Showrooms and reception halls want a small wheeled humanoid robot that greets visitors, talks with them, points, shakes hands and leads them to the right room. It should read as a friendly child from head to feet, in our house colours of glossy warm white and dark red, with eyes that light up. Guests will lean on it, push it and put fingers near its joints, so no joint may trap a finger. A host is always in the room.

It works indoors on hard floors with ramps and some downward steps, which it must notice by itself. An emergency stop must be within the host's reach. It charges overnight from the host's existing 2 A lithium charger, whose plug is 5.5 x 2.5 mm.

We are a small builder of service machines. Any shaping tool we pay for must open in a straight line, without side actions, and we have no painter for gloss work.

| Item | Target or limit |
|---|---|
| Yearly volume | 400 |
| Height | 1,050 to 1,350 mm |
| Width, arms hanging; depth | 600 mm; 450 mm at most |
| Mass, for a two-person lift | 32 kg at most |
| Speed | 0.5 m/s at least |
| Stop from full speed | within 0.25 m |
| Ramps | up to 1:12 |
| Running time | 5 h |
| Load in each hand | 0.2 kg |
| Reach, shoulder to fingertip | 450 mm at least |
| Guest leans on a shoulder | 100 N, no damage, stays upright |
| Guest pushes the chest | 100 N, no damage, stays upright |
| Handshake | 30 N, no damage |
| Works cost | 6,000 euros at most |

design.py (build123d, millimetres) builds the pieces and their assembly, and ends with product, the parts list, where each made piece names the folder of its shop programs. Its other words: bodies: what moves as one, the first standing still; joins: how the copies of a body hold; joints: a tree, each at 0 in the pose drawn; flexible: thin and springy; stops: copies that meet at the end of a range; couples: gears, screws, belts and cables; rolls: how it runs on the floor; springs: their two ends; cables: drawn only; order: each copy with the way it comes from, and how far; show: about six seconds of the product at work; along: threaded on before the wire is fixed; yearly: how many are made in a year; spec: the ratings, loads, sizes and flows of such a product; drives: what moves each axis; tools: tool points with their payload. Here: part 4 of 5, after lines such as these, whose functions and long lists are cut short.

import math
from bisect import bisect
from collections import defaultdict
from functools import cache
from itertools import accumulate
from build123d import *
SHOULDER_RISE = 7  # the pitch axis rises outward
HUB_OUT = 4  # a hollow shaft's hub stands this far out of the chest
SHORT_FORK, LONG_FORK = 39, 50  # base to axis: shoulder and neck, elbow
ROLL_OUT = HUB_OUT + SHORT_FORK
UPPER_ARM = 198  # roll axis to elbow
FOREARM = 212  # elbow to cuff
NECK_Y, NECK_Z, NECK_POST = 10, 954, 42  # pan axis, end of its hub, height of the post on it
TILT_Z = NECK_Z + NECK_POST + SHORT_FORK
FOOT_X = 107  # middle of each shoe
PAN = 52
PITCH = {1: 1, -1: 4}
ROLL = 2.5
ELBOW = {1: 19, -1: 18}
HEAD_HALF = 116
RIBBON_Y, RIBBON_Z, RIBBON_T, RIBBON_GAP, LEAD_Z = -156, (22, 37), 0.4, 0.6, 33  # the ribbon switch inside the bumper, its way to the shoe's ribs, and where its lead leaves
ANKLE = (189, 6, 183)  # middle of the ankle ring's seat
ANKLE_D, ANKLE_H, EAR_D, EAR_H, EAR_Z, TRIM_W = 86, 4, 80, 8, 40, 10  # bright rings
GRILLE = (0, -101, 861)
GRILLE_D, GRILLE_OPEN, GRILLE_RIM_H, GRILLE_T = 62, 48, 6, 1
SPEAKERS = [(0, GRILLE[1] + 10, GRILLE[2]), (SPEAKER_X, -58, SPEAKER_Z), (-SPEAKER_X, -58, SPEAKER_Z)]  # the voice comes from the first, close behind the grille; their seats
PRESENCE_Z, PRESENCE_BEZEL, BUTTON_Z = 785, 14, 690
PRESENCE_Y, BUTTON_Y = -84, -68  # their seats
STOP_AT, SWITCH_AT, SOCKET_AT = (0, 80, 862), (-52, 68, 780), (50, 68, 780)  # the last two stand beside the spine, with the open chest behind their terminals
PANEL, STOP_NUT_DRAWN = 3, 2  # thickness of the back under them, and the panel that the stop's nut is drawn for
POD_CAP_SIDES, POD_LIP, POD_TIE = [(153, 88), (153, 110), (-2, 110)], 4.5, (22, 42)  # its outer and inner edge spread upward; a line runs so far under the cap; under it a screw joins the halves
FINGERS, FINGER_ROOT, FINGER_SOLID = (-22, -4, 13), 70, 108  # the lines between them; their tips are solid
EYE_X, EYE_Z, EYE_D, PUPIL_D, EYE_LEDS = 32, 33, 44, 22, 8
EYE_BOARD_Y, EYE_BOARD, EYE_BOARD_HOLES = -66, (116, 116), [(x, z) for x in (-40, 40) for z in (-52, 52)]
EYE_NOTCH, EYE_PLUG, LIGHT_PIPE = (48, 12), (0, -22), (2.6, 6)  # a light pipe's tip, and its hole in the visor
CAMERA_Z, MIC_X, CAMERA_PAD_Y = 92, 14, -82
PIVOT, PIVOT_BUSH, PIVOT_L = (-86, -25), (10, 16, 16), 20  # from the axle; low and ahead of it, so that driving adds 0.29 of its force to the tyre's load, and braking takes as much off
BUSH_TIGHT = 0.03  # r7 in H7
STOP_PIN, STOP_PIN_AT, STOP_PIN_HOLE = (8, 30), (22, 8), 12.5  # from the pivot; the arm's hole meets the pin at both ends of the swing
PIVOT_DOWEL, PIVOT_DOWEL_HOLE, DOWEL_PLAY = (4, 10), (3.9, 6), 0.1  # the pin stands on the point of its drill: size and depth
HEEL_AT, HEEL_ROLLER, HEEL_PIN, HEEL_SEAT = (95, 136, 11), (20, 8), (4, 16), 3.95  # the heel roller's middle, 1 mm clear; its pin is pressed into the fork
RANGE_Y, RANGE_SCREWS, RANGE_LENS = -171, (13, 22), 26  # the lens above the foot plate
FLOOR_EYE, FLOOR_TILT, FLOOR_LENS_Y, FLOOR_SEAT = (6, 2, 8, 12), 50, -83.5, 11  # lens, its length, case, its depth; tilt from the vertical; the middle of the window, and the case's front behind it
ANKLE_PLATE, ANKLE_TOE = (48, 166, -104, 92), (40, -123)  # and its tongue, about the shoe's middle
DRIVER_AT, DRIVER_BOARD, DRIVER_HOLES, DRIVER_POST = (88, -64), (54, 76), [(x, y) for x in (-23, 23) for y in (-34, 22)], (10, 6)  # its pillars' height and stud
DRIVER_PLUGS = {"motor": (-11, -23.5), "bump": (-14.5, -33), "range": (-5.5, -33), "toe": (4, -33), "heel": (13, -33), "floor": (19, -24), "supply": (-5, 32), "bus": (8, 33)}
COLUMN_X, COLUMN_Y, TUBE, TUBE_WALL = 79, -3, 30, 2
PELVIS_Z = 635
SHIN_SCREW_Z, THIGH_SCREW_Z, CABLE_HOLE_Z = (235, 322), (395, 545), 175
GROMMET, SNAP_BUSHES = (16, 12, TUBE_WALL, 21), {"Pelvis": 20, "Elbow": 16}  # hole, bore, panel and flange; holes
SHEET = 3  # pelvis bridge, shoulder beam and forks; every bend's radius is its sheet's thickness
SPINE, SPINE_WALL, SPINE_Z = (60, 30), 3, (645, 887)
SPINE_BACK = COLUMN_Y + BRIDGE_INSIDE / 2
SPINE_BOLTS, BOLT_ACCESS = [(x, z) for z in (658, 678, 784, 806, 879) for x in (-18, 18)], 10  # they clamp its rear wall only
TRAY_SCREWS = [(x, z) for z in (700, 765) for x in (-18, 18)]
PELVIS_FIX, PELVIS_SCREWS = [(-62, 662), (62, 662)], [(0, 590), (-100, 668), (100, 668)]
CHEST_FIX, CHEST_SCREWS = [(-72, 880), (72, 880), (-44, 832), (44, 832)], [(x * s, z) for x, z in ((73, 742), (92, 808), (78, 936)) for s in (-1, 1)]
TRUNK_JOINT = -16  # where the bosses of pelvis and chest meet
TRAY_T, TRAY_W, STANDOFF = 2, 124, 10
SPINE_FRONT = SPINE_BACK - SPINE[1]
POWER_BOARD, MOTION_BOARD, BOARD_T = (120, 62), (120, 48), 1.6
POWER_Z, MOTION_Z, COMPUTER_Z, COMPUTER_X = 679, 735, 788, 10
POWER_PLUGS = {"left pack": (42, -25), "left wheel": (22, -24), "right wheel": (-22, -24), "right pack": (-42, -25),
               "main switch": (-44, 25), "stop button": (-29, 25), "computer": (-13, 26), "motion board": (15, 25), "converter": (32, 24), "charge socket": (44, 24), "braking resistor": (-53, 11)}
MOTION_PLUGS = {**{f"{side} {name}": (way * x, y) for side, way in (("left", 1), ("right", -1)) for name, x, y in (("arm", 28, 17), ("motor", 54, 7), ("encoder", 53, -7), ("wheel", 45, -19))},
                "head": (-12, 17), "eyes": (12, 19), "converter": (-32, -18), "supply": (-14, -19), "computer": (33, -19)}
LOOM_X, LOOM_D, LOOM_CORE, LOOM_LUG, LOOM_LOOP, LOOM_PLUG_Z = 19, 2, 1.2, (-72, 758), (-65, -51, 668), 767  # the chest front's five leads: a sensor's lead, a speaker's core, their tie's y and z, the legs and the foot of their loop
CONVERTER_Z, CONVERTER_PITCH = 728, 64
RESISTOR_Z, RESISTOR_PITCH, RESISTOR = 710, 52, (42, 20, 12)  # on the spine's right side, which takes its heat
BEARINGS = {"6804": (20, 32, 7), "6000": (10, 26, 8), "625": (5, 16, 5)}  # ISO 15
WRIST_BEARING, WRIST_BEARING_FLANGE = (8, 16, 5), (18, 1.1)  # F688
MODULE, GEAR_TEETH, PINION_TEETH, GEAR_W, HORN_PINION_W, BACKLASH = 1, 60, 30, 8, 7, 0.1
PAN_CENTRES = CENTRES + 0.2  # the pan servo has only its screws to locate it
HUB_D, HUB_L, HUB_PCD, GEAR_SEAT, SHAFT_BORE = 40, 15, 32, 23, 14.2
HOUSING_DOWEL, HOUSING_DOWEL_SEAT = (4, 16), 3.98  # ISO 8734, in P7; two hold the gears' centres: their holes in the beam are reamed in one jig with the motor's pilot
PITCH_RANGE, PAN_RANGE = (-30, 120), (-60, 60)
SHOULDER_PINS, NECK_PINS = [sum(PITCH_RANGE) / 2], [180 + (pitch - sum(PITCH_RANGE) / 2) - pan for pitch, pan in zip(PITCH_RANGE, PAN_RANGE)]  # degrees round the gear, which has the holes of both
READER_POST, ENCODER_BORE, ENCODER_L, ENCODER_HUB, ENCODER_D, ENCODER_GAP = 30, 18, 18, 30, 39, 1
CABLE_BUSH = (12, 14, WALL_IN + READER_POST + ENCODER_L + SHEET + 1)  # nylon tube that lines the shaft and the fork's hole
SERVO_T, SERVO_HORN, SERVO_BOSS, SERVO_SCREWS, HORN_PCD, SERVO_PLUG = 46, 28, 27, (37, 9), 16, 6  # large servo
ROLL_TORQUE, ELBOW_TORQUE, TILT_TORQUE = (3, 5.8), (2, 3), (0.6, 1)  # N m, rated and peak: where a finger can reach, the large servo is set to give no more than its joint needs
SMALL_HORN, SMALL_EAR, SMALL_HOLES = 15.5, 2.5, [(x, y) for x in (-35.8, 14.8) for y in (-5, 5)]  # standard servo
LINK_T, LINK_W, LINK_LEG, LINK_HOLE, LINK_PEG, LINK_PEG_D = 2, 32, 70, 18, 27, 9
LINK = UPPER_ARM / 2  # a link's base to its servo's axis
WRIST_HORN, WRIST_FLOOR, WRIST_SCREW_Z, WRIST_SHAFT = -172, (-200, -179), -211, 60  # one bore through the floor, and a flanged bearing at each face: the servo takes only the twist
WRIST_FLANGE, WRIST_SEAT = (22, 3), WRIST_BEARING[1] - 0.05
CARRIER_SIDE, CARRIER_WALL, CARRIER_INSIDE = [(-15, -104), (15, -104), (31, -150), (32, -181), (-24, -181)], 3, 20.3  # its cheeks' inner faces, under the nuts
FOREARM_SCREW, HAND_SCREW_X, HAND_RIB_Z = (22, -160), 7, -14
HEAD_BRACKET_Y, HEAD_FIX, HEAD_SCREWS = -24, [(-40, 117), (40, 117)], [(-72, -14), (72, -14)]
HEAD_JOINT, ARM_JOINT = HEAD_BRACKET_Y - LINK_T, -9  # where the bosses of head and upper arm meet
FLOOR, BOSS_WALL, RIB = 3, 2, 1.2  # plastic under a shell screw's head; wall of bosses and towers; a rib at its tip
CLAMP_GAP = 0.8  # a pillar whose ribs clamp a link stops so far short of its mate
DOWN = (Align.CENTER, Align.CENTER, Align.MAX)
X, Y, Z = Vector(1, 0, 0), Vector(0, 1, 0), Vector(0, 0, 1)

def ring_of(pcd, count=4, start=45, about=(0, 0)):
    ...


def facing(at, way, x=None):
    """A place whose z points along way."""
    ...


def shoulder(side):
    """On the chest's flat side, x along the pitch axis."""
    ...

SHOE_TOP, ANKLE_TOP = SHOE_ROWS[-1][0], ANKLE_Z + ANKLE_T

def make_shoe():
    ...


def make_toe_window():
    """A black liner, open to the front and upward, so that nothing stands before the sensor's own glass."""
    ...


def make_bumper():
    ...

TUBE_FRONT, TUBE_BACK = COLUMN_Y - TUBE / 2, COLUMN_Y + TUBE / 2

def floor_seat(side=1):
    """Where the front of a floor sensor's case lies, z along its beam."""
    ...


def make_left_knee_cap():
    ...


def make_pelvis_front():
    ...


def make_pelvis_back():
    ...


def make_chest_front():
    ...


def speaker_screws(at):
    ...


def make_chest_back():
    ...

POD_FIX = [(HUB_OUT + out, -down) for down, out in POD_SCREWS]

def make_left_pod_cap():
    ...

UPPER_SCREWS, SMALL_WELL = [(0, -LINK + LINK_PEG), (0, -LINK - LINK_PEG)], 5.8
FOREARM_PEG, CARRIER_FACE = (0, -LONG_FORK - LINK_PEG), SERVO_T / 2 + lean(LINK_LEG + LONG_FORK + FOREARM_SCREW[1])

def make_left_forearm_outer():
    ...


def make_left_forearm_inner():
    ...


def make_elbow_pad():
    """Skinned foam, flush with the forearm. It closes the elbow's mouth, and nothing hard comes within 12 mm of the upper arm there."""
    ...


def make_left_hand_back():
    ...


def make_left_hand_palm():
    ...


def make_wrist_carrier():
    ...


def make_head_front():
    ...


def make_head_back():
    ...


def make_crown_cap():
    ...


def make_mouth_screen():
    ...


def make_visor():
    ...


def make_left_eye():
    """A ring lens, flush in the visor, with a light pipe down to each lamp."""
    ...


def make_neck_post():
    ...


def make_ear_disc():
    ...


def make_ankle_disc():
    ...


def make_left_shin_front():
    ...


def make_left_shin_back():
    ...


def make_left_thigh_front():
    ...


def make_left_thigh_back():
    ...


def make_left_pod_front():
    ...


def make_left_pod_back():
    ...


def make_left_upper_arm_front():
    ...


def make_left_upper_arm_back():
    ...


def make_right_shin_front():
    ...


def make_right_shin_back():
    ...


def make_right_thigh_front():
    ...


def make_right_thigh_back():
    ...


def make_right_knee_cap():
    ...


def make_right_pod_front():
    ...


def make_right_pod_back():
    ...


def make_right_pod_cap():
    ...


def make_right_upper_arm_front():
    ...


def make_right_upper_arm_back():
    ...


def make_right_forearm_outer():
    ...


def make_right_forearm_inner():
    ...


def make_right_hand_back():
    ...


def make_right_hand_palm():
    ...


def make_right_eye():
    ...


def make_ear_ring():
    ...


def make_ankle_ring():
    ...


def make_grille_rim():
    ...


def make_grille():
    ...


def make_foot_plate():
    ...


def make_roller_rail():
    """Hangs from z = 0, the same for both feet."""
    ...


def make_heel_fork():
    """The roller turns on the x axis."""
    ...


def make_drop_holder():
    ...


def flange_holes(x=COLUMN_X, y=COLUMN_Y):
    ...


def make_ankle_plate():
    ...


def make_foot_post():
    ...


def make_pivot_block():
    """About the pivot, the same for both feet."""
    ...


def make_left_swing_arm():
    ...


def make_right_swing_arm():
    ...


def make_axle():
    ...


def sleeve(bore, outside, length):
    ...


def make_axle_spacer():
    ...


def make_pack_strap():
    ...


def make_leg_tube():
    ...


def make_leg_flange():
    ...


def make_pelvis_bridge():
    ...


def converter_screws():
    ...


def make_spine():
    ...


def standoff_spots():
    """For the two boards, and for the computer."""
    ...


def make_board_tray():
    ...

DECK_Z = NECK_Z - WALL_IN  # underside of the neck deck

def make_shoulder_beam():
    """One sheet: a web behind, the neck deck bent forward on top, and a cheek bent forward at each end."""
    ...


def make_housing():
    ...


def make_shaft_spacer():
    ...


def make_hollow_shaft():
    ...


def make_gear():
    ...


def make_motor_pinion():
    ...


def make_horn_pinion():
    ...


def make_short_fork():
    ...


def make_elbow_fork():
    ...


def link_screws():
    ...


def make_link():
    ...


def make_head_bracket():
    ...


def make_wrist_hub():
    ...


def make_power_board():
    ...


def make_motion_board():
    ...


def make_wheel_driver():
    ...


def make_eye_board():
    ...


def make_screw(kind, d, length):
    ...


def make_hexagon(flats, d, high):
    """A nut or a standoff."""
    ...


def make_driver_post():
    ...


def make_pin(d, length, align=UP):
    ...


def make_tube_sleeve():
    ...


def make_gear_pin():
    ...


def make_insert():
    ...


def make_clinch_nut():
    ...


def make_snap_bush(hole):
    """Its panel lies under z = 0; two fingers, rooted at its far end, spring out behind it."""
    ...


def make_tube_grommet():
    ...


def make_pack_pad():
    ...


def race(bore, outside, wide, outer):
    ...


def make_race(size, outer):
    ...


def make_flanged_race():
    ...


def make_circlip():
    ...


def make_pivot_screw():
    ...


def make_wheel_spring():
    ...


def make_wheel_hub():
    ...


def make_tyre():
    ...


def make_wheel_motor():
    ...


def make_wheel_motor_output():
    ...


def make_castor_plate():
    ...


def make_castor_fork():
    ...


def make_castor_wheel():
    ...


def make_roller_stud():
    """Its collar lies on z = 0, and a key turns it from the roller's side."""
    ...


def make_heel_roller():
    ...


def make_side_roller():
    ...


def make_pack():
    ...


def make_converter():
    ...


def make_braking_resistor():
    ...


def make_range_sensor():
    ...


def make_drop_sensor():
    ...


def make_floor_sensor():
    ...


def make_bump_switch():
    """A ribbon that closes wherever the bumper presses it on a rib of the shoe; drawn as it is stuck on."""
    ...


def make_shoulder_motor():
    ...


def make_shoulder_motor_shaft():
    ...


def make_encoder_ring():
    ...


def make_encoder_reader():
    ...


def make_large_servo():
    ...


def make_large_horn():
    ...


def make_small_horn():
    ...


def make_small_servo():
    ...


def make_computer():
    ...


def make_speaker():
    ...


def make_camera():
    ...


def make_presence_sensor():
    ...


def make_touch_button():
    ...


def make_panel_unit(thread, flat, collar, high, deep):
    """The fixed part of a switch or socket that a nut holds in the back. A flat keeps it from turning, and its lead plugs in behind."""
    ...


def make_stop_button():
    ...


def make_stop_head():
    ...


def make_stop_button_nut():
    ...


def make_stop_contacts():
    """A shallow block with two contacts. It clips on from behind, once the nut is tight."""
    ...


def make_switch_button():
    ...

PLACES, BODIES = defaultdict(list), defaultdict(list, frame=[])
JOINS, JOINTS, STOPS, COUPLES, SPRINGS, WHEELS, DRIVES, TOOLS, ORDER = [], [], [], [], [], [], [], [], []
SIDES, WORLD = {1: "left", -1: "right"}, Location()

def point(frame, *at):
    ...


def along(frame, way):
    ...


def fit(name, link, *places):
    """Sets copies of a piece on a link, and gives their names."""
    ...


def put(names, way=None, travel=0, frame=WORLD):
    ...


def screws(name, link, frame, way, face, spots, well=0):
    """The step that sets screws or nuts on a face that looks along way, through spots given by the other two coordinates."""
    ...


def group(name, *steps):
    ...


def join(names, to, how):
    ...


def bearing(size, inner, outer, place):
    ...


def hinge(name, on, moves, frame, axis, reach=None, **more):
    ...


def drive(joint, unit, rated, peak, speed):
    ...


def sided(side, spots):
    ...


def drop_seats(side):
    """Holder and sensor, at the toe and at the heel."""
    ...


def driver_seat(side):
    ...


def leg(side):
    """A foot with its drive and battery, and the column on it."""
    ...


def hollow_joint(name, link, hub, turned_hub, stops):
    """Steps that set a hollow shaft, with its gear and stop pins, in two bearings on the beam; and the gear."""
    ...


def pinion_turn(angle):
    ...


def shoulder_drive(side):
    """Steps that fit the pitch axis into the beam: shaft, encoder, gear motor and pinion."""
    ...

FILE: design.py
NECK = facing((0, NECK_Y, NECK_Z), Z, -Y)
HEAD = Pos(0, NECK_Y, TILT_Z) * Rot(0, 0, PAN)


def pan_drive():
    housing, shaft, gear = hollow_joint("head pan", "neck", NECK, NECK * Rot(0, 0, PAN), NECK_PINS)
    on_servo, on_pinion = Pos(0, NECK_Y - PAN_CENTRES, DECK_Z - SMALL_EAR), NECK * Pos(PAN_CENTRES, 0, -HUB_L - GEAR_W) * pinion_turn(PAN)
    servo, pinion = fit("Small servo", "frame", on_servo) + fit("Small horn", "pan pinion", on_pinion * Pos(0, 0, -SMALL_HORN)), fit("Horn pinion", "pan pinion", on_pinion)
    hinge("head pan", "frame", "neck", NECK, Z, [end - PAN for end in PAN_RANGE])
    hinge("pan pinion", "frame", "pan pinion", on_pinion, Z)
    COUPLES.append({"follows": "pan pinion", "drive": "head pan", "ratio": -GEAR_TEETH / PINION_TEETH, "between": pinion + gear})
    drive("head pan", servo, 1.5, 3.8, 60)
    return [*housing, put(servo, -Z, 20), screws("Screw M3x6", "frame", on_servo, -Z, 0, SMALL_HOLES), put(pinion, Z, 10), screws("Screw M3x10", "pan pinion", on_pinion, Z, HORN_PINION_W, ring_of(HORN_PCD)), *shaft]


def servo_joint(name, fork_link, on_fork, length, case_link, on_link, torque):
    """A large servo between a link's legs and a fork's cheeks: steps that screw it into the link, and steps that hang it in the fork."""
    horn, case = on_fork * facing((0, 0, length), Y, X), on_link * Pos(0, 0, LINK)
    case = facing(case.position, along(on_fork, Y), along(case, -Z))
    servo, idler = fit("Large servo", case_link, case) + fit("Large horn", fork_link, horn), bearing("625", case_link, fork_link, horn * Pos(0, 0, -SERVO_BOSS - BEARINGS["625"][2]))
    drive(name, servo, *torque, 60)  # its stored current limit holds it to this peak, and beyond that it follows a guest's hand or backs off a finger
    in_link = [put(servo, Z, 30, on_link), *[screws("Screw M3x6", case_link, on_link, Y * way, way * (SERVO_T / 2 + LINK_T), link_screws()) for way in (1, -1)]]
    in_fork = [screws("Screw M3x6", fork_link, horn, Z, SERVO_HORN + SHEET, ring_of(HORN_PCD)), put(idler, -Z, 8, horn), screws("Cap screw M5x12", case_link, horn, -Z, -SERVO_BOSS - BEARINGS["625"][2], [(0, 0)])]
    return in_link, in_fork, idler[1:]


def bolted(link, frame, above, below, size):
    """Four bolts through two bases that lie back to back at frame."""
    return [screws(f"Screw {size}", link, frame, Z, above, ring_of(HUB_PCD)), screws("Lock nut M4", link, frame, -Z, -below, ring_of(HUB_PCD))]


def inserts(shell, link, frame, way, face, spots):
    """The step that sets brass inserts, hot, into a shell's bosses."""
    step = screws("Insert M4", link, frame, way, face, spots)
    join(step["put"], shell, "press")
    return step


def arm_frames(side):
    pod = shoulder(side) * Rot(-PITCH[side], 0, 0)
    upper = pod * Pos(side * ROLL_OUT, 0, 0) * Rot(0, side * (SHOULDER_RISE - ROLL), 0)
    return pod, upper, upper * Pos(0, 0, -UPPER_ARM) * Rot(-ELBOW[side], 0, 0)


def arm(side):
    """Steps that hang an arm on its shaft."""
    name, title, out, (pod, upper, fore) = SIDES[side], SIDES[side].title(), X * side, arm_frames(side)
    in_pod, in_upper, in_fore, in_hand = [f"{name} {link}" for link in ("pod", "upper arm", "forearm", "hand")]
    on_fork, on_elbow = pod * facing((side * HUB_OUT, 0, 0), out, -Z * side), fore * facing((0, 0, -LONG_FORK), Z, Y * side)
    high, low, under = upper * Pos(0, 0, -LINK), upper * facing((0, 0, -LINK), -Z, Y), fore * facing((0, 0, -LONG_FORK), -Z, Y)
    on_servo, on_hub, cuff = fore * facing((0, 0, WRIST_HORN + SMALL_HORN), -Z, Y), fore * facing((0, 0, WRIST_HORN), -Z, Y), fore * Pos(0, 0, -FOREARM)
    hinge(f"{name} shoulder roll", in_pod, in_upper, upper, -Y * side, [0, 45])
    hinge(f"{name} elbow", in_upper, in_fore, fore, -X, [-ELBOW[side], 90 - ELBOW[side]])
    hinge(f"{name} wrist", in_fore, in_hand, on_hub, Z * side, [-60, 60])
    fork, elbow_fork = fit("Short fork", in_pod, on_fork), fit("Elbow fork", in_fore, on_elbow)
    roll, in_shoulder, roll_idler = servo_joint(f"{name} shoulder roll", in_pod, on_fork, SHORT_FORK, in_upper, high, ROLL_TORQUE)
    elbow, in_elbow, elbow_idler = servo_joint(f"{name} elbow", in_fore, on_elbow, LONG_FORK, in_upper, low, ELBOW_TORQUE)
    join(roll_idler, fork, "press")
    join(elbow_idler, elbow_fork, "press")
    servo, carrier, back = fit("Small servo", in_fore, on_servo) + fit("Small horn", in_hand, on_servo), fit("Wrist carrier", in_fore, fore), fit(f"{title} hand back", in_hand, cuff)
    hand = group(in_hand, put(back), put(join(fit(f"{title} hand palm", in_hand, cuff), back, "glue"), -out, 30, cuff))
    drive(f"{name} wrist", servo, 0.8, 2, 90)
    TOOLS.append({"on": back[0], "at": point(cuff, 0, 0, -FINGER_ROOT), "payload_kg": 0.2})
    shaft = fit("Wrist hub", in_hand, on_hub)
    ring, lower = [bearing("F688", in_hand, in_fore, fore * facing((0, 0, z + way * WRIST_BEARING_FLANGE[1]), -Z * way)) for z, way in zip(WRIST_FLOOR[::-1], (1, -1))]
    hub = group(f"{name} wrist servo", put(servo), put(shaft, Z, 10, on_hub), screws("Screw M3x6", in_hand, on_hub, Z, WRIST_FLANGE[1], ring_of(HORN_PCD)))
    join(ring[:1] + lower[:1], shaft, "glue")
    join(ring[1:] + lower[1:], carrier, "press")  # each up to its flange
    wrist = group(f"{name} wrist", put(carrier), put(ring, Z, 100, fore), put(lower, -Z, 10, fore), put(hub, Z, 120, fore), screws("Tapping screw 2.9x9.5", in_fore, on_servo, -Z, 0, SMALL_HOLES),
                  put(hand, -Z, 35, fore), screws("Screw M3x12", in_hand, fore, -out, -side * HAND_SCREW_X, [(0, WRIST_SCREW_Z)], 18))
    forearm = group(in_fore, put(elbow_fork), put(join(fit("Elbow bush", in_fore, on_elbow * Pos(0, 0, SHEET)), elbow_fork, "snap"), Z, 14, on_elbow), put(fit("Link", in_fore, under), Z, 10, under), *bolted(in_fore, on_elbow, SHEET, LINK_T, "M4x12"), put(wrist, Z, 25, under),
                    *[screws("Screw M3x10", in_fore, under, Y * way, way * (SERVO_T / 2 + LINK_T), link_screws()) for way in (1, -1)],
                    *[screws("Lock nut M3", in_fore, under, -Y * way, way * CARRIER_INSIDE, link_screws()) for way in (1, -1)])
    outer = fit(f"{title} forearm outer", in_fore, fore)
    gauntlet = group(f"{name} forearm outer", put(outer), inserts(outer, in_fore, fore, -out, side * (CARRIER_FACE - 3), [FOREARM_SCREW]))
    limb = group(f"{name} arm", put(fit("Link", in_upper, high)), put(fit("Link", in_upper, low), Z, 10, low), *bolted(in_upper, high, LINK_T, LINK_T, "M4x10"), *roll, *elbow,
                 put(fit(f"{title} upper arm front", in_upper, upper), -Y, 45, upper), put(fit(f"{title} upper arm back", in_upper, upper), Y, 45, upper),
                 screws("Tapping screw 2.9x13", in_upper, upper, Y, ARM_JOINT + CLAMP_GAP + FLOOR, UPPER_SCREWS, 44), put(forearm, -Z, 55, fore), *in_elbow,
                 put(gauntlet, out, 55, fore), put(fit(f"{title} forearm inner", in_fore, fore), -out, 55, fore), put(join(fit("Elbow pad", in_fore, fore), outer, "glue"), -Y, 45, fore),
                 screws("Cap screw M4x55", in_fore, fore, -out, -side * (CARRIER_FACE + FLOOR), [FOREARM_SCREW], 20), screws("Screw M3x10", in_fore, fore, -out, -side * (SERVO_HORN + SHEET + FLOOR), [(0, 0)], 4))
    front, rear, tie = fit(f"{title} pod front", in_pod, pod), fit(f"{title} pod back", in_pod, pod), sided(side, [POD_TIE])
    cover = group(in_pod, put(front), inserts(front, in_pod, pod, Y, 0, tie), put(rear, Y, 20, pod), screws("Screw M4x10", in_pod, pod, Y, FLOOR, tie, 40),
                  put(join(fit(f"{title} pod cap", in_pod, pod), front + rear, "glue"), Z, 70, pod))
    return [put(fork, out, 10, pod), screws("Screw M4x10", in_pod, on_fork, Z, SHEET, ring_of(HUB_PCD)), put(limb, out, 60, pod), *in_shoulder, put(cover, Z, 130, pod),
            screws("Screw M3x6", in_pod, pod, Y, SERVO_HORN + SHEET + FLOOR, sided(side, POD_FIX), 30)]


def trim(name, link, place, shell):
    return [put(fit(f"{name} ring", link, place), Z, 10, place), put(join(fit(f"{name} disc", link, place), shell, "glue"), Z, 18, place)]


def leg_shells(side):
    name, steps, fronts = SIDES[side], [], {}
    for part, heights in (("shin", SHIN_SCREW_Z), ("thigh", THIGH_SCREW_Z)):
        spots, (front, back) = [(side * COLUMN_X, z) for z in heights], [fit(f"{name.title()} {part} {half}", "frame", WORLD) for half in ("front", "back")]
        fronts[part], sensor = front, [put(join(fit("Floor sensor", "frame", floor_seat(side)), front, "glue"), -Y, 30)] if part == "shin" else []
        steps += [put(group(f"{name} {part} front", put(front), inserts(front, "frame", WORLD, Y, TUBE_FRONT, spots), *sensor), -Y, 170), put(back, Y, 150),
                  screws("Cap screw M4x45", "frame", WORLD, Y, TUBE_BACK + FLOOR, spots, 70)]
    return [*steps, put(join(fit(f"{name.title()} knee cap", "frame", WORLD), fronts["shin"], "glue"), -Y, 30),
            *trim("Ankle", "frame", facing((side * ANKLE[0], *ANKLE[1:]), X * side, Y), fronts["shin"])]


def clinch_nuts(sheet, spots):
    return put(join(fit("Clinch nut M4", "frame", *[facing((x, SPINE_BACK, z), -Y) for x, z in spots]), sheet, "press"), -Y, 5)


ON_RESISTOR = facing((-SPINE[0] / 2, SPINE_BACK - SPINE[1] / 2, RESISTOR_Z), -X, Z)


def trunk():
    """Steps from the pelvis bridge up to the beam and the boards."""
    beam, tray, (boards, computer), top = fit("Shoulder beam", "frame", WORLD), fit("Board tray", "frame", facing((0, SPINE_FRONT, 0), -Y, X)), standoff_spots(), SPINE_FRONT - STANDOFF
    shoulders = group("shoulders", put(beam), clinch_nuts(beam, CHEST_FIX), *shoulder_drive(1), *shoulder_drive(-1), *pan_drive())
    posts = [join(fit(f"Standoff {size}", "frame", *[facing((x, SPINE_FRONT, z), -Y) for x, z in spots]), tray, "press") for size, spots in (("M3", boards), ("M2.5", computer))]
    carrier = group("tray", put(tray), put(posts[0], Y, 12), put(posts[1], Y, 12))
    bolts = [[screws("Cap screw M5x16", "frame", WORLD, -Y, SPINE_BACK - SPINE_WALL, spots, SPINE[1] - SPINE_WALL), screws("Lock nut M5", "frame", WORLD, Y, SPINE_BACK + SHEET, spots)] for spots in (SPINE_BOLTS[:4], SPINE_BOLTS[4:])]
    return [screws("Screw M6x10", "frame", WORLD, Z, PELVIS_Z + SHEET, flange_holes() + sided(-1, flange_holes())),
            put(join(fit("Pelvis bush", "frame", *[Pos(side * COLUMN_X, COLUMN_Y, PELVIS_Z + SHEET) for side in SIDES]), BRIDGE, "snap"), Z, 14),
            put(fit("Spine", "frame", Pos(0, SPINE_BACK - SPINE[1] / 2, 0)), Z, 50), *bolts[0], put(shoulders, Z, 120), *bolts[1],
            put(carrier, -Y, 20), screws("Screw M3x6", "frame", WORLD, -Y, SPINE_FRONT - TRAY_T, TRAY_SCREWS),
            put(fit("Converter", "frame", facing((0, SPINE_BACK, CONVERTER_Z), Y, Z)), Y, 20), screws("Screw M3x6", "frame", WORLD, Y, SPINE_BACK + 2, converter_screws()),
            put(fit("Braking resistor", "frame", ON_RESISTOR), -X, 20), screws("Screw M3x6", "frame", ON_RESISTOR, Z, 2, [(way * RESISTOR_PITCH / 2, 0) for way in (1, -1)]),
            *[put(fit(name, "frame", facing((x, top, z), -Y, X)), -Y, 20) for name, x, z in (("Power board", 0, POWER_Z), ("Motion board", 0, MOTION_Z), ("Computer", COMPUTER_X, COMPUTER_Z))],
            screws("Screw M3x6", "frame", WORLD, -Y, top - BOARD_T, boards, 60), screws("Pan screw M2.5x6", "frame", WORLD, -Y, top - BOARD_T, computer, 20)]


def trunk_shells():
    """Steps up to the chest's back; and those of its front, which goes on last, when the leads of arms and head are plugged in."""
    pelvis, chest, back, on_grille = fit("Pelvis front", "frame", WORLD), fit("Chest front", "frame", WORLD), fit("Chest back", "frame", WORLD), facing(GRILLE, -Y, X)
    rim = join(fit("Grille rim", "frame", on_grille), chest, "glue")
    grille = group("grille", put(rim), put(join(fit("Grille", "frame", on_grille * Pos(0, 0, GRILLE_RIM_H - 2 - GRILLE_T)), rim, "glue"), Y, 8))
    lenses = [join(fit(name, "frame", facing((0, y, z), -Y, X)), chest, "glue") for name, y, z in (("Presence sensor", PRESENCE_Y, PRESENCE_Z), ("Touch button", BUTTON_Y, BUTTON_Z))]
    fronts = [group("pelvis front", put(pelvis), inserts(pelvis, "frame", WORLD, Y, TRUNK_JOINT, PELVIS_SCREWS)),
              group("chest front", put(chest), inserts(chest, "frame", WORLD, Y, TRUNK_JOINT, CHEST_SCREWS), put(grille, -Y, 10), put(lenses[0], Y, 15), put(lenses[1], Y, 15),
                    put(fit("Speaker", "frame", *[facing(at, Y, X) for at in SPEAKERS]), Y, 15), *[screws("Tapping screw 2.9x9.5", "frame", WORLD, Y, at[1] + 2, speaker_screws(at)) for at in SPEAKERS])]
    steps = [put(back)]
    for name, at, moving, travel in (("Stop button", STOP_AT, "Stop head", 5), ("Main switch", SWITCH_AT, "Switch button", 2), ("Charge socket", SOCKET_AT, None, 0)):
        unit = fit(name, "frame", facing(at, Y, X)) + (fit(moving, name.lower(), facing(at, Y, X)) if moving else [])
        nut = facing(Vector(at) - Y * (PANEL - STOP_NUT_DRAWN), Y, X) if name == "Stop button" else facing(Vector(at) - Y * PANEL, -Y, X)
        steps += [put(unit, Y, 60), put(fit(f"{name} nut", "frame", nut), -Y, 55)]
        if name == "Stop button":
            steps.append(put(fit("Stop contacts", "frame", facing(at, Y, Z)), -Y, 20))
        if moving:
            JOINTS.append({"name": name.lower(), "type": "slide", "on": "frame", "moves": name.lower(), "at": at, "axis": -Y, "range": [0, travel], "holds_by": unit})
    backs, steps = [fit("Pelvis back", "frame", WORLD), group("chest back", *steps)], []
    for front, rear, fix, spots in zip(fronts, backs, (PELVIS_FIX, CHEST_FIX), (PELVIS_SCREWS, CHEST_SCREWS)):
        steps += [put(rear, Y, 90), screws("Screw M4x10", "frame", WORLD, Y, SPINE_BACK + SHEET + FLOOR, fix, 35), put(front, -Y, 120), screws("Screw M4x10", "frame", WORLD, Y, TRUNK_JOINT + FLOOR, spots, 90)]
    return steps[:-2], steps[-2:]

def head():
    on_post, on_link, on_board = NECK * Rot(0, 0, PAN), HEAD * facing((0, 0, LINK), -Z, Y), HEAD * facing((0, EYE_BOARD_Y, EYE_Z), -Y, X)
    on_fork = on_post * Pos(0, 0, NECK_POST)
    fork, face, back = fit("Short fork", "neck", on_fork), fit("Head front", "head", HEAD), fit("Head back", "head", HEAD)
    hinge("head tilt", "neck", "head", HEAD, X, [-15, 15])
    in_link, in_fork, idler = servo_joint("head tilt", "neck", on_fork, SHORT_FORK, "head", on_link, TILT_TORQUE)
    join(idler, fork, "press")
    mast = group("head mast", put(fit("Link", "head", on_link)), put(fit("Head bracket", "head", HEAD), Z, 10), *bolted("head", HEAD * Pos(0, 0, LINK), LINK_T, LINK_T, "M4x10"), *in_link)
    visor = join(fit("Visor", "head", HEAD), face, "glue")
    eyes = group("visor", put(visor), put(join(fit("Left eye", "head", HEAD) + fit("Right eye", "head", HEAD), visor, "glue"), -Y, 40, HEAD))
    pad = [HEAD * facing((x, CAMERA_PAD_Y, CAMERA_Z), -Y, X) for x in (0, -MIC_X, MIC_X)]
    front = group("face", put(face), inserts(face, "head", HEAD, Y, HEAD_JOINT, HEAD_FIX + HEAD_SCREWS), put(join(fit("Mouth screen", "head", HEAD), face, "glue"), Y, 100, HEAD), put(eyes, Y, 110, HEAD), put(join(fit("Camera", "head", pad[0]), face, "glue"), Y, 20, HEAD), put(join(fit("Microphone", "head", *pad[1:]), face, "glue"), Y, 10, HEAD),
                  put(fit("Eye board", "head", on_board), Y, 70, HEAD), screws("Tapping screw 2.9x9.5", "head", on_board, -Z, 0, EYE_BOARD_HOLES))
    return [put(fit("Neck post", "neck", on_post), Z, 30), put(fork, Z, 10), screws("Cap screw M4x55", "neck", on_fork, Z, SHEET, ring_of(HUB_PCD)), put(mast, Z, 40), *in_fork,
            put(front, -Y, 110, HEAD), put(back, Y, 110, HEAD), screws("Screw M4x12", "head", HEAD, Y, HEAD_BRACKET_Y + FLOOR, HEAD_FIX, 105),
            screws("Screw M4x10", "head", HEAD, Y, HEAD_JOINT + FLOOR, HEAD_SCREWS, 95), put(join(fit("Crown cap", "head", HEAD), face, "glue"), Z, 65),
            *[step for side in SIDES for step in trim("Ear", "head", HEAD * facing((side * HEAD_HALF, 0, EAR_Z), X * side, Y), face)]]


# Every screw in a metal thread without a lock nut is set with medium threadlocker, which the joins leave out
# A screw that passes through plastic or goes into an insert has a dry nylon patch (DIN 267-28) instead: liquid threadlocker cracks ABS
BRIDGE = fit("Pelvis bridge", "frame", Pos(0, COLUMN_Y, PELVIS_Z))
STEPS = [put(BRIDGE), clinch_nuts(BRIDGE, PELVIS_FIX), *[put(leg(side), X * side, 100) for side in SIDES], *trunk(), *leg_shells(1), *leg_shells(-1)]
OPEN_TRUNK, CHEST_LID = trunk_shells()
STEPS += [*OPEN_TRUNK, *arm(1), *arm(-1), *head(), *CHEST_LID]


# A sheathed lead is one line for all its cores. Every lead is made up beforehand, and its smaller plug passes every bore on its way, but a wheel driver's supply lead goes up its leg with bare crimps and gets its upper housing afterwards. Ties hold it at both sides of every grommet and bush
def run(link, frame, *spots, side=1):
    return [(link, point(frame, side * x, y, z)) for x, y, z in spots]


def fixed(*spots, side=1):
    return run("frame", WORLD, *spots, side=side)


def plug(plugs, middle, name, reach):
    """Leaves a board's socket toward the front."""
    (x, z), top = plugs[name], SPINE_FRONT - STANDOFF - BOARD_T
    return fixed((x, top - 1, middle + z), (x, top - reach, middle + z))


def power(name, reach=30):
    return plug(POWER_PLUGS, POWER_Z, name, reach)


def motion(name, reach=24):
    return plug(MOTION_PLUGS, MOTION_Z, name, reach)


def cable(d, way, finish="black rubber"):
    """Straight runs between the corners of way, with a bend of three diameters' radius at each."""
    aims = [(b - a).normalized() for (_, a), (_, b) in zip(way, way[1:])]
    through = [[*way[0], aims[0]]]
    for (link, at), a, b in zip(way[1:], aims, aims[1:]):
        lead = max(3 * d * (b - a).length / (b + a).length, 1)
        through += [[link, at - a * lead, a], [link, at + b * lead, b]]
    return {"d": d, "finish": finish, "through": [*through, [*way[-1], aims[-1]]]}


def pair(d, way, finish="black rubber"):
    """Two loose cores, or two twisted pairs, side by side."""
    return [cable(d, [(link, at + X * (side * d / 2)) for link, at in way], finish) for side in SIDES]


def leg_cables(side):
    """Battery, supply and bus run up the tube, beside the sleeves that cross it; the foot's own leads rise before the ankle plate and end at its driver."""
    name, (toe, heel) = SIDES[side], [run("frame", seat, (-7, 0, -7), (-15, 0, -7)) for _, seat in drop_seats(side)]
    way = lambda *spots: fixed(*spots, side=side)
    grommet = lambda x, y, z, out: way(*[(COLUMN_X + x, v, CABLE_HOLE_Z + z) for v in (TUBE_FRONT - out, COLUMN_Y + y)])
    tube = lambda x, y, top: way(*[(COLUMN_X + k * x, COLUMN_Y + y, z) for k, z in ((1, SHIN_SCREW_Z[0] - 12), (1, THIGH_SCREW_Z[1] + 12), (0.5, PELVIS_Z - 20), (0.5, top))])
    driver = lambda lead, high: run("frame", driver_seat(side), *[(*DRIVER_PLUGS[lead], z) for z in (high, BOARD_T + 1)])
    riser = lambda lead, x, low, high: way(*[(FOOT_X + x, ANKLE_TOE[1] - 7, z) for z in (low, ANKLE_TOP + DRIVER_POST[0] + high)]) + driver(lead, high)
    return [cable(5, way((116, -45, 150), (98, -45, 150)) + grommet(3, 3, 0, 24) + tube(7.5, 3, 668) + way((68, -42, 672)) + power(f"{name} pack", 38)[::-1], "red rubber"),
            cable(4.5, driver("supply", 20)[::-1] + grommet(-2.5, -1, 2.2, 22) + tube(-7.5, -1, 680) + power(f"{name} wheel", 42)[::-1], "red rubber"),
            cable(3, driver("bus", 16)[::-1] + grommet(-2, 4, -3, 13) + tube(-7.5, 4, 686) + way((62, -20, 712)) + motion(f"{name} wheel", 24)[::-1], "grey rubber"),
            cable(4, run(f"{name} swing arm", WORLD, (68, -46, 83), (68, -62, 83), side=side) + way((74, -104, 90)) + riser("motor", -15, 92, 29)),
            cable(2, way((FOOT_X, RANGE_Y + 8, 83)) + riser("range", 0, 83, 18), "grey rubber"),
            cable(2, way((FOOT_X, -225.5, LEAD_Z), (FOOT_X, -218, LEAD_Z), (FOOT_X - 20, -213, 46), (FOOT_X - 20, -201, 72), (FOOT_X - 20, -172, 76)) + riser("bump", -7, 104, 15.5), "grey rubber"),
            cable(2, toe + way((FOOT_X + 20, -214, 49), (FOOT_X + 20, -201, 72), (FOOT_X + 18, -172, 76)) + riser("toe", 7, 104, 20.5), "grey rubber"),
            cable(2, heel + way((82, 134, 74), (120, 108, 84), (146, 68, 98), (157, 30, 104), (157, -60, 104), (138, -100, 102)) + riser("heel", 14, 102, 23), "grey rubber"),
            cable(2, run("frame", floor_seat(side), *[(0, 0, -FLOOR_EYE[3] - out) for out in (2, 22)]) + way((116, -46, 300), (116, -62, 266), (116, -62, 225), (116, -48, 225), (116, -48, 268), (116, -34, 268), (116, -34, 205))
                  + driver("floor", 38), "grey rubber")]  # its loop pays out 220 mm as the shin's front comes off


def arm_cables(side):
    """One bus lead twists in the hollow shaft; short ones go on from servo to servo."""
    name, (pod, upper, fore) = SIDES[side], arm_frames(side)
    inside = lambda *spots: run(f"{name} upper arm", upper, *spots, side=side)
    shaft = run("frame", shoulder(side), (-108, 0, 0), side=side) + run(f"{name} pod", pod, (0, 0, 0), (16, 0, 0), side=side)
    return [cable(3.5, motion(f"{name} arm", 28) + fixed((27, -32, 866), side=side) + shaft + inside((-27, 0, -21), (-28, 0, -70), (-SERVO_PLUG, 0, -70), (-SERVO_PLUG, 0, -47))),
            cable(3, inside((SERVO_PLUG, 0, -47), (SERVO_PLUG, 0, -58), (8, 0, -72), (4, 0, -LINK), (9, -3, -128), (0, -SERVO_PLUG, -140), (0, -SERVO_PLUG, -151))),
            cable(3, inside((0, SERVO_PLUG, -151), (0, SERVO_PLUG, -133), (0, 25, -133), (0, 22, -208), (0, 4, -230))  # a loop pays out as the elbow bends
                  + run(f"{name} forearm", fore, (0, 0, 6 - LONG_FORK), (0, 0, -16 - LONG_FORK), (0, 32, -70), (0, 32, -92), (SERVO_PLUG, -20, -97), (SERVO_PLUG, -20, -127))),
            cable(3, motion(f"{name} motor") + fixed((44, -29, 815), (25, -42, 845), (25, -22, 845), side=side), "red rubber"),
            cable(3, motion(f"{name} encoder", 30) + fixed((58, -33, 815), (62, -42, 850), (77, -68, 874), (77, -68, 897), (77, -47, 897), side=side), "grey rubber")]


def head_cables():
    neck = lambda x, y, low: fixed((x, NECK_Y + y, low)) + run("neck", WORLD, (x, NECK_Y + y, NECK_Z + NECK_POST + 6))
    inside = lambda *spots: run("head", HEAD, *spots)
    pan = lambda way: fixed(*[(-20, NECK_Y - PAN_CENTRES + way * SERVO_PLUG, z) for z in (850, 886)])
    return [cable(3, motion("head", 30) + pan(-1)),
            cable(3, pan(1)[::-1] + neck(-1, 3, 838) + inside((0, 25, -18), (0, 25, 66), (0, SERVO_PLUG, 66), (0, SERVO_PLUG, 47))),
            *pair(1.8, motion("eyes", 28) + fixed((2, -30, 832)) + neck(-2, -2, 852) + inside((-2, -22, -22), (-4, -40, -6), *[(0, EYE_BOARD_Y + out, EYE_Z + EYE_PLUG[1]) for out in (22, 1)]), "grey rubber"),
            cable(3, fixed((53, -10, 805), (74, -10, 805), (70, -28, 824), (16, -26, 828)) + neck(3, 0, 836) + inside((2, -22, -22), (4, -34, 20), (0, -50, CAMERA_Z), (0, -77, CAMERA_Z)), "grey rubber"),
            *[cable(1.2, run("head", HEAD, (MIC_X, CAMERA_PAD_Y, CAMERA_Z), (MIC_X, -68, CAMERA_Z), (3, -68, CAMERA_Z), (3, -77, CAMERA_Z), side=side), "grey rubber") for side in SIDES]]


def chest_loom():
    """The five leads of the chest's front are tied to its lug and end in one plug. Their loop lets the shell stand 190 mm off while that is plugged in."""
    (lug, tie), (down, up, foot), top = LOOM_LUG, LOOM_LOOP, SPINE_FRONT - STANDOFF - BOARD_T
    (_, voice, _), (x, y, z), _ = SPEAKERS
    starts = [[(-x, y + 22, z), (-x, y + 33, z), (-x, y + 33, tie + 6), (-24, -62, tie + 6), (0, -64, tie + 10)],
              [(0, BUTTON_Y + 5, BUTTON_Z), (0, BUTTON_Y + 15, BUTTON_Z), (0, -58, tie + 15)],
              [(0, PRESENCE_Y + 5, PRESENCE_Z), (0, PRESENCE_Y + 17, PRESENCE_Z)],
              [(0, voice + 22, GRILLE[2]), (0, voice + 33, GRILLE[2]), (16, -60, z), (16, -62, tie + 10)],
              [(x, y + 22, z), (x, y + 33, z), (x, y + 33, tie + 6), (32, -62, tie + 6)]]
    leads = []
    for k, (start, high, twist) in enumerate(zip(starts, (10, 15, 18, 8, 6), (1, 0, 0, -1, -1))):  # a speaker's two cores lie one over the other on their way to the tie
        u, v = LOOM_X + (k - 2) * 2 * LOOM_CORE, lug + LOOM_D / 2 + 0.2
        loop = [(u, v, tie - 8), (u, down, tie - 28), (u, down, foot), (u, up, foot), (u, up, LOOM_PLUG_Z), (u, top - 2, LOOM_PLUG_Z)]
        for aside in (-LOOM_CORE / 2, LOOM_CORE / 2) if twist else (0,):
            way = [Vector(at) + (aside, 0, twist * aside) for at in (*start, (u, v, tie + high))] + [Vector(at) + X * aside for at in loop]
            leads.append(cable(LOOM_CORE if twist else LOOM_D, fixed(*way), "grey rubber"))
    return leads


def chest_cables():
    header = lambda x: fixed((x, -29, 812), (x, -11, 812))
    behind = lambda at, deep: fixed(*[(at[0], at[1] - deep - out, at[2]) for out in (22, 2)])
    return [*pair(1.8, power("main switch") + fixed((-67, -20, 760), (-68, 8, 770)) + behind(SWITCH_AT, 22), "red rubber"),
            cable(4, power("charge socket", 36) + fixed((68, -14, 756), (68, 12, 768)) + behind(SOCKET_AT, 14), "red rubber"),
            cable(3.5, power("stop button", 38) + fixed((-68, -24, 772), (-70, 8, 792), (-58, 36, 803), (-30, 52, 812), (0, STOP_AT[1] - 19, 820), (0, STOP_AT[1] - 19, 845)), "yellow rubber"),  # round the spine, clear of every edge
            cable(5, power("converter") + fixed((77, -26, 690), (76, 20, 708), (46, 46, 728), (22, 46, 728)), "red rubber"),
            cable(5, motion("converter", 40) + fixed((-72, -26, 704), (-70, 22, 716), (-48, 46, 728), (-22, 46, 728)), "red rubber"),
            cable(4, power("motion board") + motion("supply", 30)[::-1], "red rubber"),
            cable(3, power("computer", 40) + fixed((6, -42, 790)) + header(10), "red rubber"),
            cable(2.5, motion("computer", 34) + fixed((32, -36, 770), (16, -34, 794)) + header(15), "grey rubber"),
            cable(3, power("braking resistor", 20) + fixed((-67, -20, 691), (-66, 23, 696)) + run("frame", ON_RESISTOR, (7 - RESISTOR[0] / 2, 0, RESISTOR[2] + 2)), "red rubber"),
            *chest_loom()]


CABLES = [*leg_cables(1), *leg_cables(-1), *arm_cables(1), *arm_cables(-1), *head_cables(), *chest_cables()]


# ---------------------------------------------------------------- the product
def copies(name, piece):
    return [place * piece for place in PLACES[name]]


def made(material, finish, *names):
    return {name: {"folder": name.lower().replace(" ", "_"), "material": material, "finish": finish} for name in names}


def both(*names):
    return [f"{side.title()} {name}" for name in names for side in SIDES.values()]


def unit(bought, **parts):
    """The parts of one bought unit: material, finish, grams and any threads."""
    return {name.replace("_", " "): {"bought": bought, "material": material, "finish": finish, "grams": grams, **({"threads": threads} if threads else {})} for name, (material, finish, grams, *threads) in parts.items()}


def thread(d, start, end, male=False, pitch=None):
    return {"male": male, "d": d, "pitch": pitch or {3: 0.5, 4: 0.7, 5: 0.8, 8: 1.25}[d], "from": start, "to": end}


def horn_threads(top):
    return [thread(3, (0, 0, top), (0, 0, top - 5)), *[thread(3, (*spot, top), (*spot, top - 3)) for spot in ring_of(HORN_PCD)]]


def panel_threads(d, pitch, *nut):
    return thread(d, (0, 0, 0), (0, 0, -13), True, pitch), thread(d, *[(0, 0, z) for z in nut], False, pitch)


if __name__ == "__main__":
    assembly = Compound(children=[
        *copies("Shoe", make_shoe()),  # Shoe
        *copies("Toe window", make_toe_window()),  # Toe window
        *copies("Bumper", make_bumper()),  # Bumper
        *copies("Left knee cap", make_left_knee_cap()),  # Left knee cap
        *copies("Pelvis front", make_pelvis_front()),  # Pelvis front
        *copies("Pelvis back", make_pelvis_back()),  # Pelvis back
        *copies("Chest front", make_chest_front()),  # Chest front
        *copies("Chest back", make_chest_back()),  # Chest back
        *copies("Left pod front", make_left_pod_front()),  # Left pod front
        *copies("Left pod back", make_left_pod_back()),  # Left pod back
        *copies("Left pod cap", make_left_pod_cap()),  # Left pod cap
        *copies("Left forearm outer", make_left_forearm_outer()),  # Left forearm outer
        *copies("Left forearm inner", make_left_forearm_inner()),  # Left forearm inner
        *copies("Left hand back", make_left_hand_back()),  # Left hand back
        *copies("Left hand palm", make_left_hand_palm()),  # Left hand palm
        *copies("Elbow pad", make_elbow_pad()),  # Elbow pad
        *copies("Wrist carrier", make_wrist_carrier()),  # Wrist carrier
        *copies("Head front", make_head_front()),  # Head front
        *copies("Head back", make_head_back()),  # Head back
        *copies("Crown cap", make_crown_cap()),  # Crown cap
        *copies("Visor", make_visor()),  # Visor
        *copies("Mouth screen", make_mouth_screen()),  # Mouth screen
        *copies("Left eye", make_left_eye()),  # Left eye
        *copies("Neck post", make_neck_post()),  # Neck post
        *copies("Ear disc", make_ear_disc()),  # Ear disc
        *copies("Ankle disc", make_ankle_disc()),  # Ankle disc
        *copies("Left shin front", make_left_shin_front()),  # Left shin front
        *copies("Left shin back", make_left_shin_back()),  # Left shin back
        *copies("Left thigh front", make_left_thigh_front()),  # Left thigh front
        *copies("Left thigh back", make_left_thigh_back()),  # Left thigh back
        *copies("Left upper arm front", make_left_upper_arm_front()),  # Left upper arm front
        *copies("Left upper arm back", make_left_upper_arm_back()),  # Left upper arm back
        *copies("Right shin front", make_right_shin_front()),  # Right shin front
        *copies("Right shin back", make_right_shin_back()),  # Right shin back
        *copies("Right thigh front", make_right_thigh_front()),  # Right thigh front
        *copies("Right thigh back", make_right_thigh_back()),  # Right thigh back
        *copies("Right knee cap", make_right_knee_cap()),  # Right knee cap
        *copies("Right pod front", make_right_pod_front()),  # Right pod front
        *copies("Right pod back", make_right_pod_back()),  # Right pod back
        *copies("Right pod cap", make_right_pod_cap()),  # Right pod cap
        *copies("Right upper arm front", make_right_upper_arm_front()),  # Right upper arm front
        *copies("Right upper arm back", make_right_upper_arm_back()),  # Right upper arm back
        *copies("Right forearm outer", make_right_forearm_outer()),  # Right forearm outer
        *copies("Right forearm inner", make_right_forearm_inner()),  # Right forearm inner
        *copies("Right hand back", make_right_hand_back()),  # Right hand back
        *copies("Right hand palm", make_right_hand_palm()),  # Right hand palm
        *copies("Right eye", make_right_eye()),  # Right eye
        *copies("Ear ring", make_ear_ring()),  # Ear ring
        *copies("Ankle ring", make_ankle_ring()),  # Ankle ring
        *copies("Grille rim", make_grille_rim()),  # Grille rim
        *copies("Grille", make_grille()),  # Grille
        *copies("Foot plate", make_foot_plate()),  # Foot plate
        *copies("Roller rail", make_roller_rail()),  # Roller rail
        *copies("Heel fork", make_heel_fork()),  # Heel fork
        *copies("Drop holder", make_drop_holder()),  # Drop holder
        *copies("Ankle plate", make_ankle_plate()),  # Ankle plate
        *copies("Foot post", make_foot_post()),  # Foot post
        *copies("Pivot block", make_pivot_block()),  # Pivot block
        *copies("Left swing arm", make_left_swing_arm()),  # Left swing arm
        *copies("Right swing arm", make_right_swing_arm()),  # Right swing arm
        *copies("Axle", make_axle()),  # Axle
        *copies("Axle spacer", make_axle_spacer()),  # Axle spacer
        *copies("Pack strap", make_pack_strap()),  # Pack strap
        *copies("Leg tube", make_leg_tube()),  # Leg tube
        *copies("Leg flange", make_leg_flange()),  # Leg flange
        *copies("Pelvis bridge", make_pelvis_bridge()),  # Pelvis bridge
        *copies("Spine", make_spine()),  # Spine
        *copies("Board tray", make_board_tray()),  # Board tray
        *copies("Shoulder beam", make_shoulder_beam()),  # Shoulder beam
        *copies("Housing", make_housing()),  # Housing
        *copies("Shaft spacer", make_shaft_spacer()),  # Shaft spacer
        *copies("Hollow shaft", make_hollow_shaft()),  # Hollow shaft
        *copies("Gear", make_gear()),  # Gear
        *copies("Motor pinion", make_motor_pinion()),  # Motor pinion
        *copies("Horn pinion", make_horn_pinion()),  # Horn pinion
        *copies("Short fork", make_short_fork()),  # Short fork
        *copies("Elbow fork", make_elbow_fork()),  # Elbow fork
        *copies("Link", make_link()),  # Link
        *copies("Head bracket", make_head_bracket()),  # Head bracket
        *copies("Wrist hub", make_wrist_hub()),  # Wrist hub
        *copies("Power board", make_power_board()),  # Power board
        *copies("Motion board", make_motion_board()),  # Motion board
        *copies("Wheel driver", make_wheel_driver()),  # Wheel driver
        *copies("Eye board", make_eye_board()),  # Eye board
        *copies("Tube sleeve", make_tube_sleeve()),  # Tube sleeve
        *copies("Tube grommet", make_tube_grommet()),  # Tube grommet
        *copies("Pack pad", make_pack_pad()),  # Pack pad
        *copies("Circlip", make_circlip()),  # Circlip
        *copies("Pivot screw", make_pivot_screw()),  # Pivot screw
        *copies("Wheel spring", make_wheel_spring()),  # Wheel spring
        *copies("Wheel hub", make_wheel_hub()),  # Wheel hub
        *copies("Tyre", make_tyre()),  # Tyre
        *copies("Wheel motor", make_wheel_motor()),  # Wheel motor
        *copies("Wheel motor output", make_wheel_motor_output()),  # Wheel motor output
        *copies("Castor plate", make_castor_plate()),  # Castor plate
        *copies("Castor fork", make_castor_fork()),  # Castor fork
        *copies("Castor wheel", make_castor_wheel()),  # Castor wheel
        *copies("Roller stud", make_roller_stud()),  # Roller stud
        *copies("Side roller", make_side_roller()),  # Side roller
        *copies("Heel roller", make_heel_roller()),  # Heel roller
        *copies("Driver post", make_driver_post()),  # Driver post
        *copies("Converter", make_converter()),  # Converter
        *copies("Braking resistor", make_braking_resistor()),  # Braking resistor
        *copies("Range sensor", make_range_sensor()),  # Range sensor
        *copies("Drop sensor", make_drop_sensor()),  # Drop sensor
        *copies("Floor sensor", make_floor_sensor()),  # Floor sensor
        *copies("Bump switch", make_bump_switch()),  # Bump switch
        *copies("Shoulder motor", make_shoulder_motor()),  # Shoulder motor
        *copies("Shoulder motor shaft", make_shoulder_motor_shaft()),  # Shoulder motor shaft
        *copies("Encoder ring", make_encoder_ring()),  # Encoder ring
        *copies("Encoder reader", make_encoder_reader()),  # Encoder reader
        *copies("Large servo", make_large_servo()),  # Large servo
        *copies("Large horn", make_large_horn()),  # Large horn
        *copies("Small horn", make_small_horn()),  # Small horn
        *copies("Small servo", make_small_servo()),  # Small servo
        *copies("Computer", make_computer()),  # Computer
        *copies("Speaker", make_speaker()),  # Speaker
        *copies("Camera", make_camera()),  # Camera
        *copies("Presence sensor", make_presence_sensor()),  # Presence sensor
        *copies("Touch button", make_touch_button()),  # Touch button
        *copies("Stop button", make_stop_button()),  # Stop button
        *copies("Stop head", make_stop_head()),  # Stop head
        *copies("Stop button nut", make_stop_button_nut()),  # Stop button nut
        *copies("Stop contacts", make_stop_contacts()),  # Stop contacts
        *copies("Switch button", make_switch_button()),  # Switch button
        *copies("Axle washer", sleeve(5.3, 15, 1)),  # Axle washer
        *copies("Battery pack", make_pack()),  # Battery pack
        *copies("Cable bush", sleeve(*CABLE_BUSH)),  # Cable bush
        *copies("Charge socket", make_panel_unit(12, 11, 13.8, 2, 14)),  # Charge socket
        *copies("Charge socket nut", make_hexagon(14, 12, 4.3)),  # Charge socket nut
        *copies("Clinch nut M4", make_clinch_nut()),  # Clinch nut M4
        *copies("Elbow bush", make_snap_bush(SNAP_BUSHES["Elbow"])),  # Elbow bush
        *copies("Insert M4", make_insert()),  # Insert M4
        *copies("Lock nut M3", make_hexagon(5.5, 3, 4)),  # Lock nut M3
        *copies("Lock nut M4", make_hexagon(7, 4, 5)),  # Lock nut M4
        *copies("Lock nut M5", make_hexagon(8, 5, 6.2)),  # Lock nut M5
        *copies("Main switch", make_panel_unit(20, 18.6, 23, 3, 22)),  # Main switch
        *copies("Main switch nut", make_hexagon(24, 20, 3)),  # Main switch nut
        *copies("Microphone", make_pin(6, 5)),  # Microphone
        *copies("Pelvis bush", make_snap_bush(SNAP_BUSHES["Pelvis"])),  # Pelvis bush
        *copies("Pivot bush", sleeve(PIVOT_BUSH[0], PIVOT_BUSH[1] + BUSH_TIGHT, PIVOT_BUSH[2])),  # Pivot bush
        *copies("Reader post", make_hexagon(5.5, 3, READER_POST)),  # Reader post
        *copies("Set screw M4x6", make_pin(4, 6, DOWN)),  # Set screw M4x6
        *copies("Set screw M5x6", make_pin(5, 6, DOWN)),  # Set screw M5x6
        *copies("Stop pin", make_pin(*STOP_PIN)),  # Stop pin
        *copies("Pivot dowel", make_pin(*PIVOT_DOWEL)),  # Pivot dowel
        *copies("Heel pin", make_pin(*HEEL_PIN)),  # Heel pin
        *copies("Housing dowel", make_pin(*HOUSING_DOWEL)),  # Housing dowel
        *copies("Gear pin", make_gear_pin()),  # Gear pin
        *copies("Standoff M2.5", sleeve(2.5, 4.2, STANDOFF)),  # Standoff M2.5
        *copies("Standoff M3", sleeve(3, 4.2, STANDOFF)),  # Standoff M3
        *copies("Bearing 6000 inner ring", make_race("6000", outer=False)),  # Bearing 6000 inner ring
        *copies("Bearing 6000 outer ring", make_race("6000", outer=True)),  # Bearing 6000 outer ring
        *copies("Bearing 625 inner ring", make_race("625", outer=False)),  # Bearing 625 inner ring
        *copies("Bearing 625 outer ring", make_race("625", outer=True)),  # Bearing 625 outer ring
        *copies("Bearing 6804 inner ring", make_race("6804", outer=False)),  # Bearing 6804 inner ring
        *copies("Bearing 6804 outer ring", make_race("6804", outer=True)),  # Bearing 6804 outer ring
        *copies("Bearing F688 inner ring", race(*WRIST_BEARING, outer=False)),  # Bearing F688 inner ring
        *copies("Bearing F688 outer ring", make_flanged_race()),  # Bearing F688 outer ring
        *copies("Cap screw M3x12", make_screw("ISO4762", 3, 12)),  # Cap screw M3x12
        *copies("Cap screw M4x45", make_screw("ISO4762", 4, 45)),  # Cap screw M4x45
        *copies("Cap screw M4x55", make_screw("ISO4762", 4, 55)),  # Cap screw M4x55
        *copies("Cap screw M5x12", make_screw("ISO4762", 5, 12)),  # Cap screw M5x12
        *copies("Cap screw M5x16", make_screw("ISO4762", 5, 16)),  # Cap screw M5x16
        *copies("Pan screw M2.5x6", make_screw("ISO7045", 2.5, 6)),  # Pan screw M2.5x6
        *copies("Screw M3x6", make_screw("ISO7380", 3, 6)),  # Screw M3x6
        *copies("Screw M3x8", make_screw("ISO7380", 3, 8)),  # Screw M3x8
        *copies("Screw M3x10", make_screw("ISO7380", 3, 10)),  # Screw M3x10
        *copies("Screw M3x12", make_screw("ISO7380", 3, 12)),  # Screw M3x12
        *copies("Screw M4x6", make_screw("ISO7380", 4, 6)),  # Screw M4x6
        *copies("Screw M4x10", make_screw("ISO7380", 4, 10)),  # Screw M4x10
        *copies("Screw M4x12", make_screw("ISO7380", 4, 12)),  # Screw M4x12
        *copies("Screw M4x16", make_screw("ISO7380", 4, 16)),  # Screw M4x16
        *copies("Screw M5x10", make_screw("ISO7380", 5, 10)),  # Screw M5x10
        *copies("Screw M5x50", make_screw("ISO7380", 5, 50)),  # Screw M5x50
        *copies("Screw M6x10", make_screw("ISO7380", 6, 10)),  # Screw M6x10
        *copies("Screw M6x12", make_screw("ISO7380", 6, 12)),  # Screw M6x12
        *copies("Screw M6x20", make_screw("ISO7380", 6, 20)),  # Screw M6x20
        *copies("Screw M6x60", make_screw("ISO7380", 6, 60)),  # Screw M6x60
        *copies("Tapping screw 2.9x9.5", make_screw("TAPPING", 2.9, 9.5)),  # Tapping screw 2.9x9.5
        *copies("Tapping screw 2.9x13", make_screw("TAPPING", 2.9, 13)),  # Tapping screw 2.9x13
        *copies("Tapping screw 2.9x19", make_screw("TAPPING", 2.9, 19)),  # Tapping screw 2.9x19
        *copies("Tapping screw 3.5x16", make_screw("TAPPING", 3.5, 16)),  # Tapping screw 3.5x16
    ])

WHITE, RED, DARK = "#efebdf plastic", "#650b12 plastic", "#07080f plastic"
STANDARDS = {"Screw": "ISO7380", "Cap screw": "ISO4762", "Pan screw": "ISO7045", "Tapping screw": "TAPPING", "Set screw": "ISO4026", "Lock nut": "ISO10511"}
STOP_THREADS, SWITCH_THREADS, SOCKET_THREADS = panel_threads(22, 1.5, -STOP_NUT_DRAWN, -STOP_NUT_DRAWN - 6), panel_threads(20, 1, 0, 3), panel_threads(12, 1, 0, 4.3)

product = {
    "name": "Child-sized wheeled humanoid reception robot",
    "yearly": 400,
    "pieces": {
        **made("ABS", WHITE, "Shoe", "Bumper", "Pelvis front", "Pelvis back", "Chest front", "Chest back", "Head front", "Head back", "Ear disc", "Ankle disc",
               *both("shin front", "shin back", "thigh front", "thigh back", "pod front", "pod back", "upper arm front", "upper arm back", "forearm outer", "forearm inner", "hand back", "hand palm")),
        **made("ABS", "#8d8c8a plastic", "Neck post"),
        **made("ABS", DARK, "Mouth screen", "Toe window"),
        **made("PA6-GF30", "#8d8c8a plastic", "Wrist carrier"),
        **made("PA12", "#8d8c8a plastic", "Drop holder"),
        **made("PA12", "black plastic", "Heel fork"),
        **made("foam", WHITE, "Elbow pad"),
        **made("PC", RED, "Crown cap", *both("knee cap", "pod cap")),
        **made("PC", DARK, "Visor"),
        **made("acrylic", "#1428d8 plastic", *both("eye")),
        **made("aluminium 6061-T6", "polished aluminium", "Ear ring", "Ankle ring"),
        **made("brass C360", "polished brass", "Grille rim"),
        **made("stainless steel 304", "stainless steel", "Grille"),
        **made("mild steel S235", "zinc steel", "Foot plate", "Roller rail", "Ankle plate", "Pelvis bridge"),
        **made("mild steel S235", "black paint", "Leg tube", "Leg flange"),
        **made("steel C45", "steel", "Axle", "Gear", "Motor pinion", "Horn pinion"),
        **made("alloy steel 42CrMo4", "steel", "Wrist hub"),
        **made("aluminium 6061-T6", "aluminium", "Foot post", "Pivot block", "Axle spacer", "Spine", "Housing", "Shaft spacer", "Hollow shaft", *both("swing arm")),
        **made("aluminium 5052-H32", "aluminium", "Pack strap", "Board tray", "Shoulder beam", "Short fork", "Elbow fork", "Link", "Head bracket"),
        **made("spring steel", "spring steel", "Wheel spring"),
        **made("FR4", "green", "Power board", "Motion board", "Wheel driver", "Eye board"),
        **{name: {"bought": f"{STANDARDS[kind]} {size}"} for name in PLACES for kind, _, size in [name.rpartition(" ")] if kind in STANDARDS},
        **{f"Bearing {size} {ring} ring": {"bought": f"BEARING {size}"} for size in BEARINGS for ring in ("inner", "outer")},
        **unit("flanged ball bearing F688-2RS, 8 x 16 x 5, flange 18 x 1.1", Bearing_F688_inner_ring=("steel", "steel", 1.5), Bearing_F688_outer_ring=("steel", "steel", 3)),
        **{f"Standoff {size}": {"bought": f"STANDOFF {size}x{STANDOFF}"} for size in ("M3", "M2.5")},

        "Insert M4": {"bought": "INSERT M4x8"},
        "Clinch nut M4": {"bought": "CLINCH M4"},
        "Tube grommet": {"bought": "rubber grommet for a 16 mm hole, 16 x 12, 2 mm panel", "material": "rubber", "finish": "black rubber", "flexible": True},
        **{f"{name} bush": {"bought": f"nylon snap bushing for a {hole} mm hole, 3 mm panel", "material": "PA6", "finish": "black plastic"} for name, hole in SNAP_BUSHES.items()},
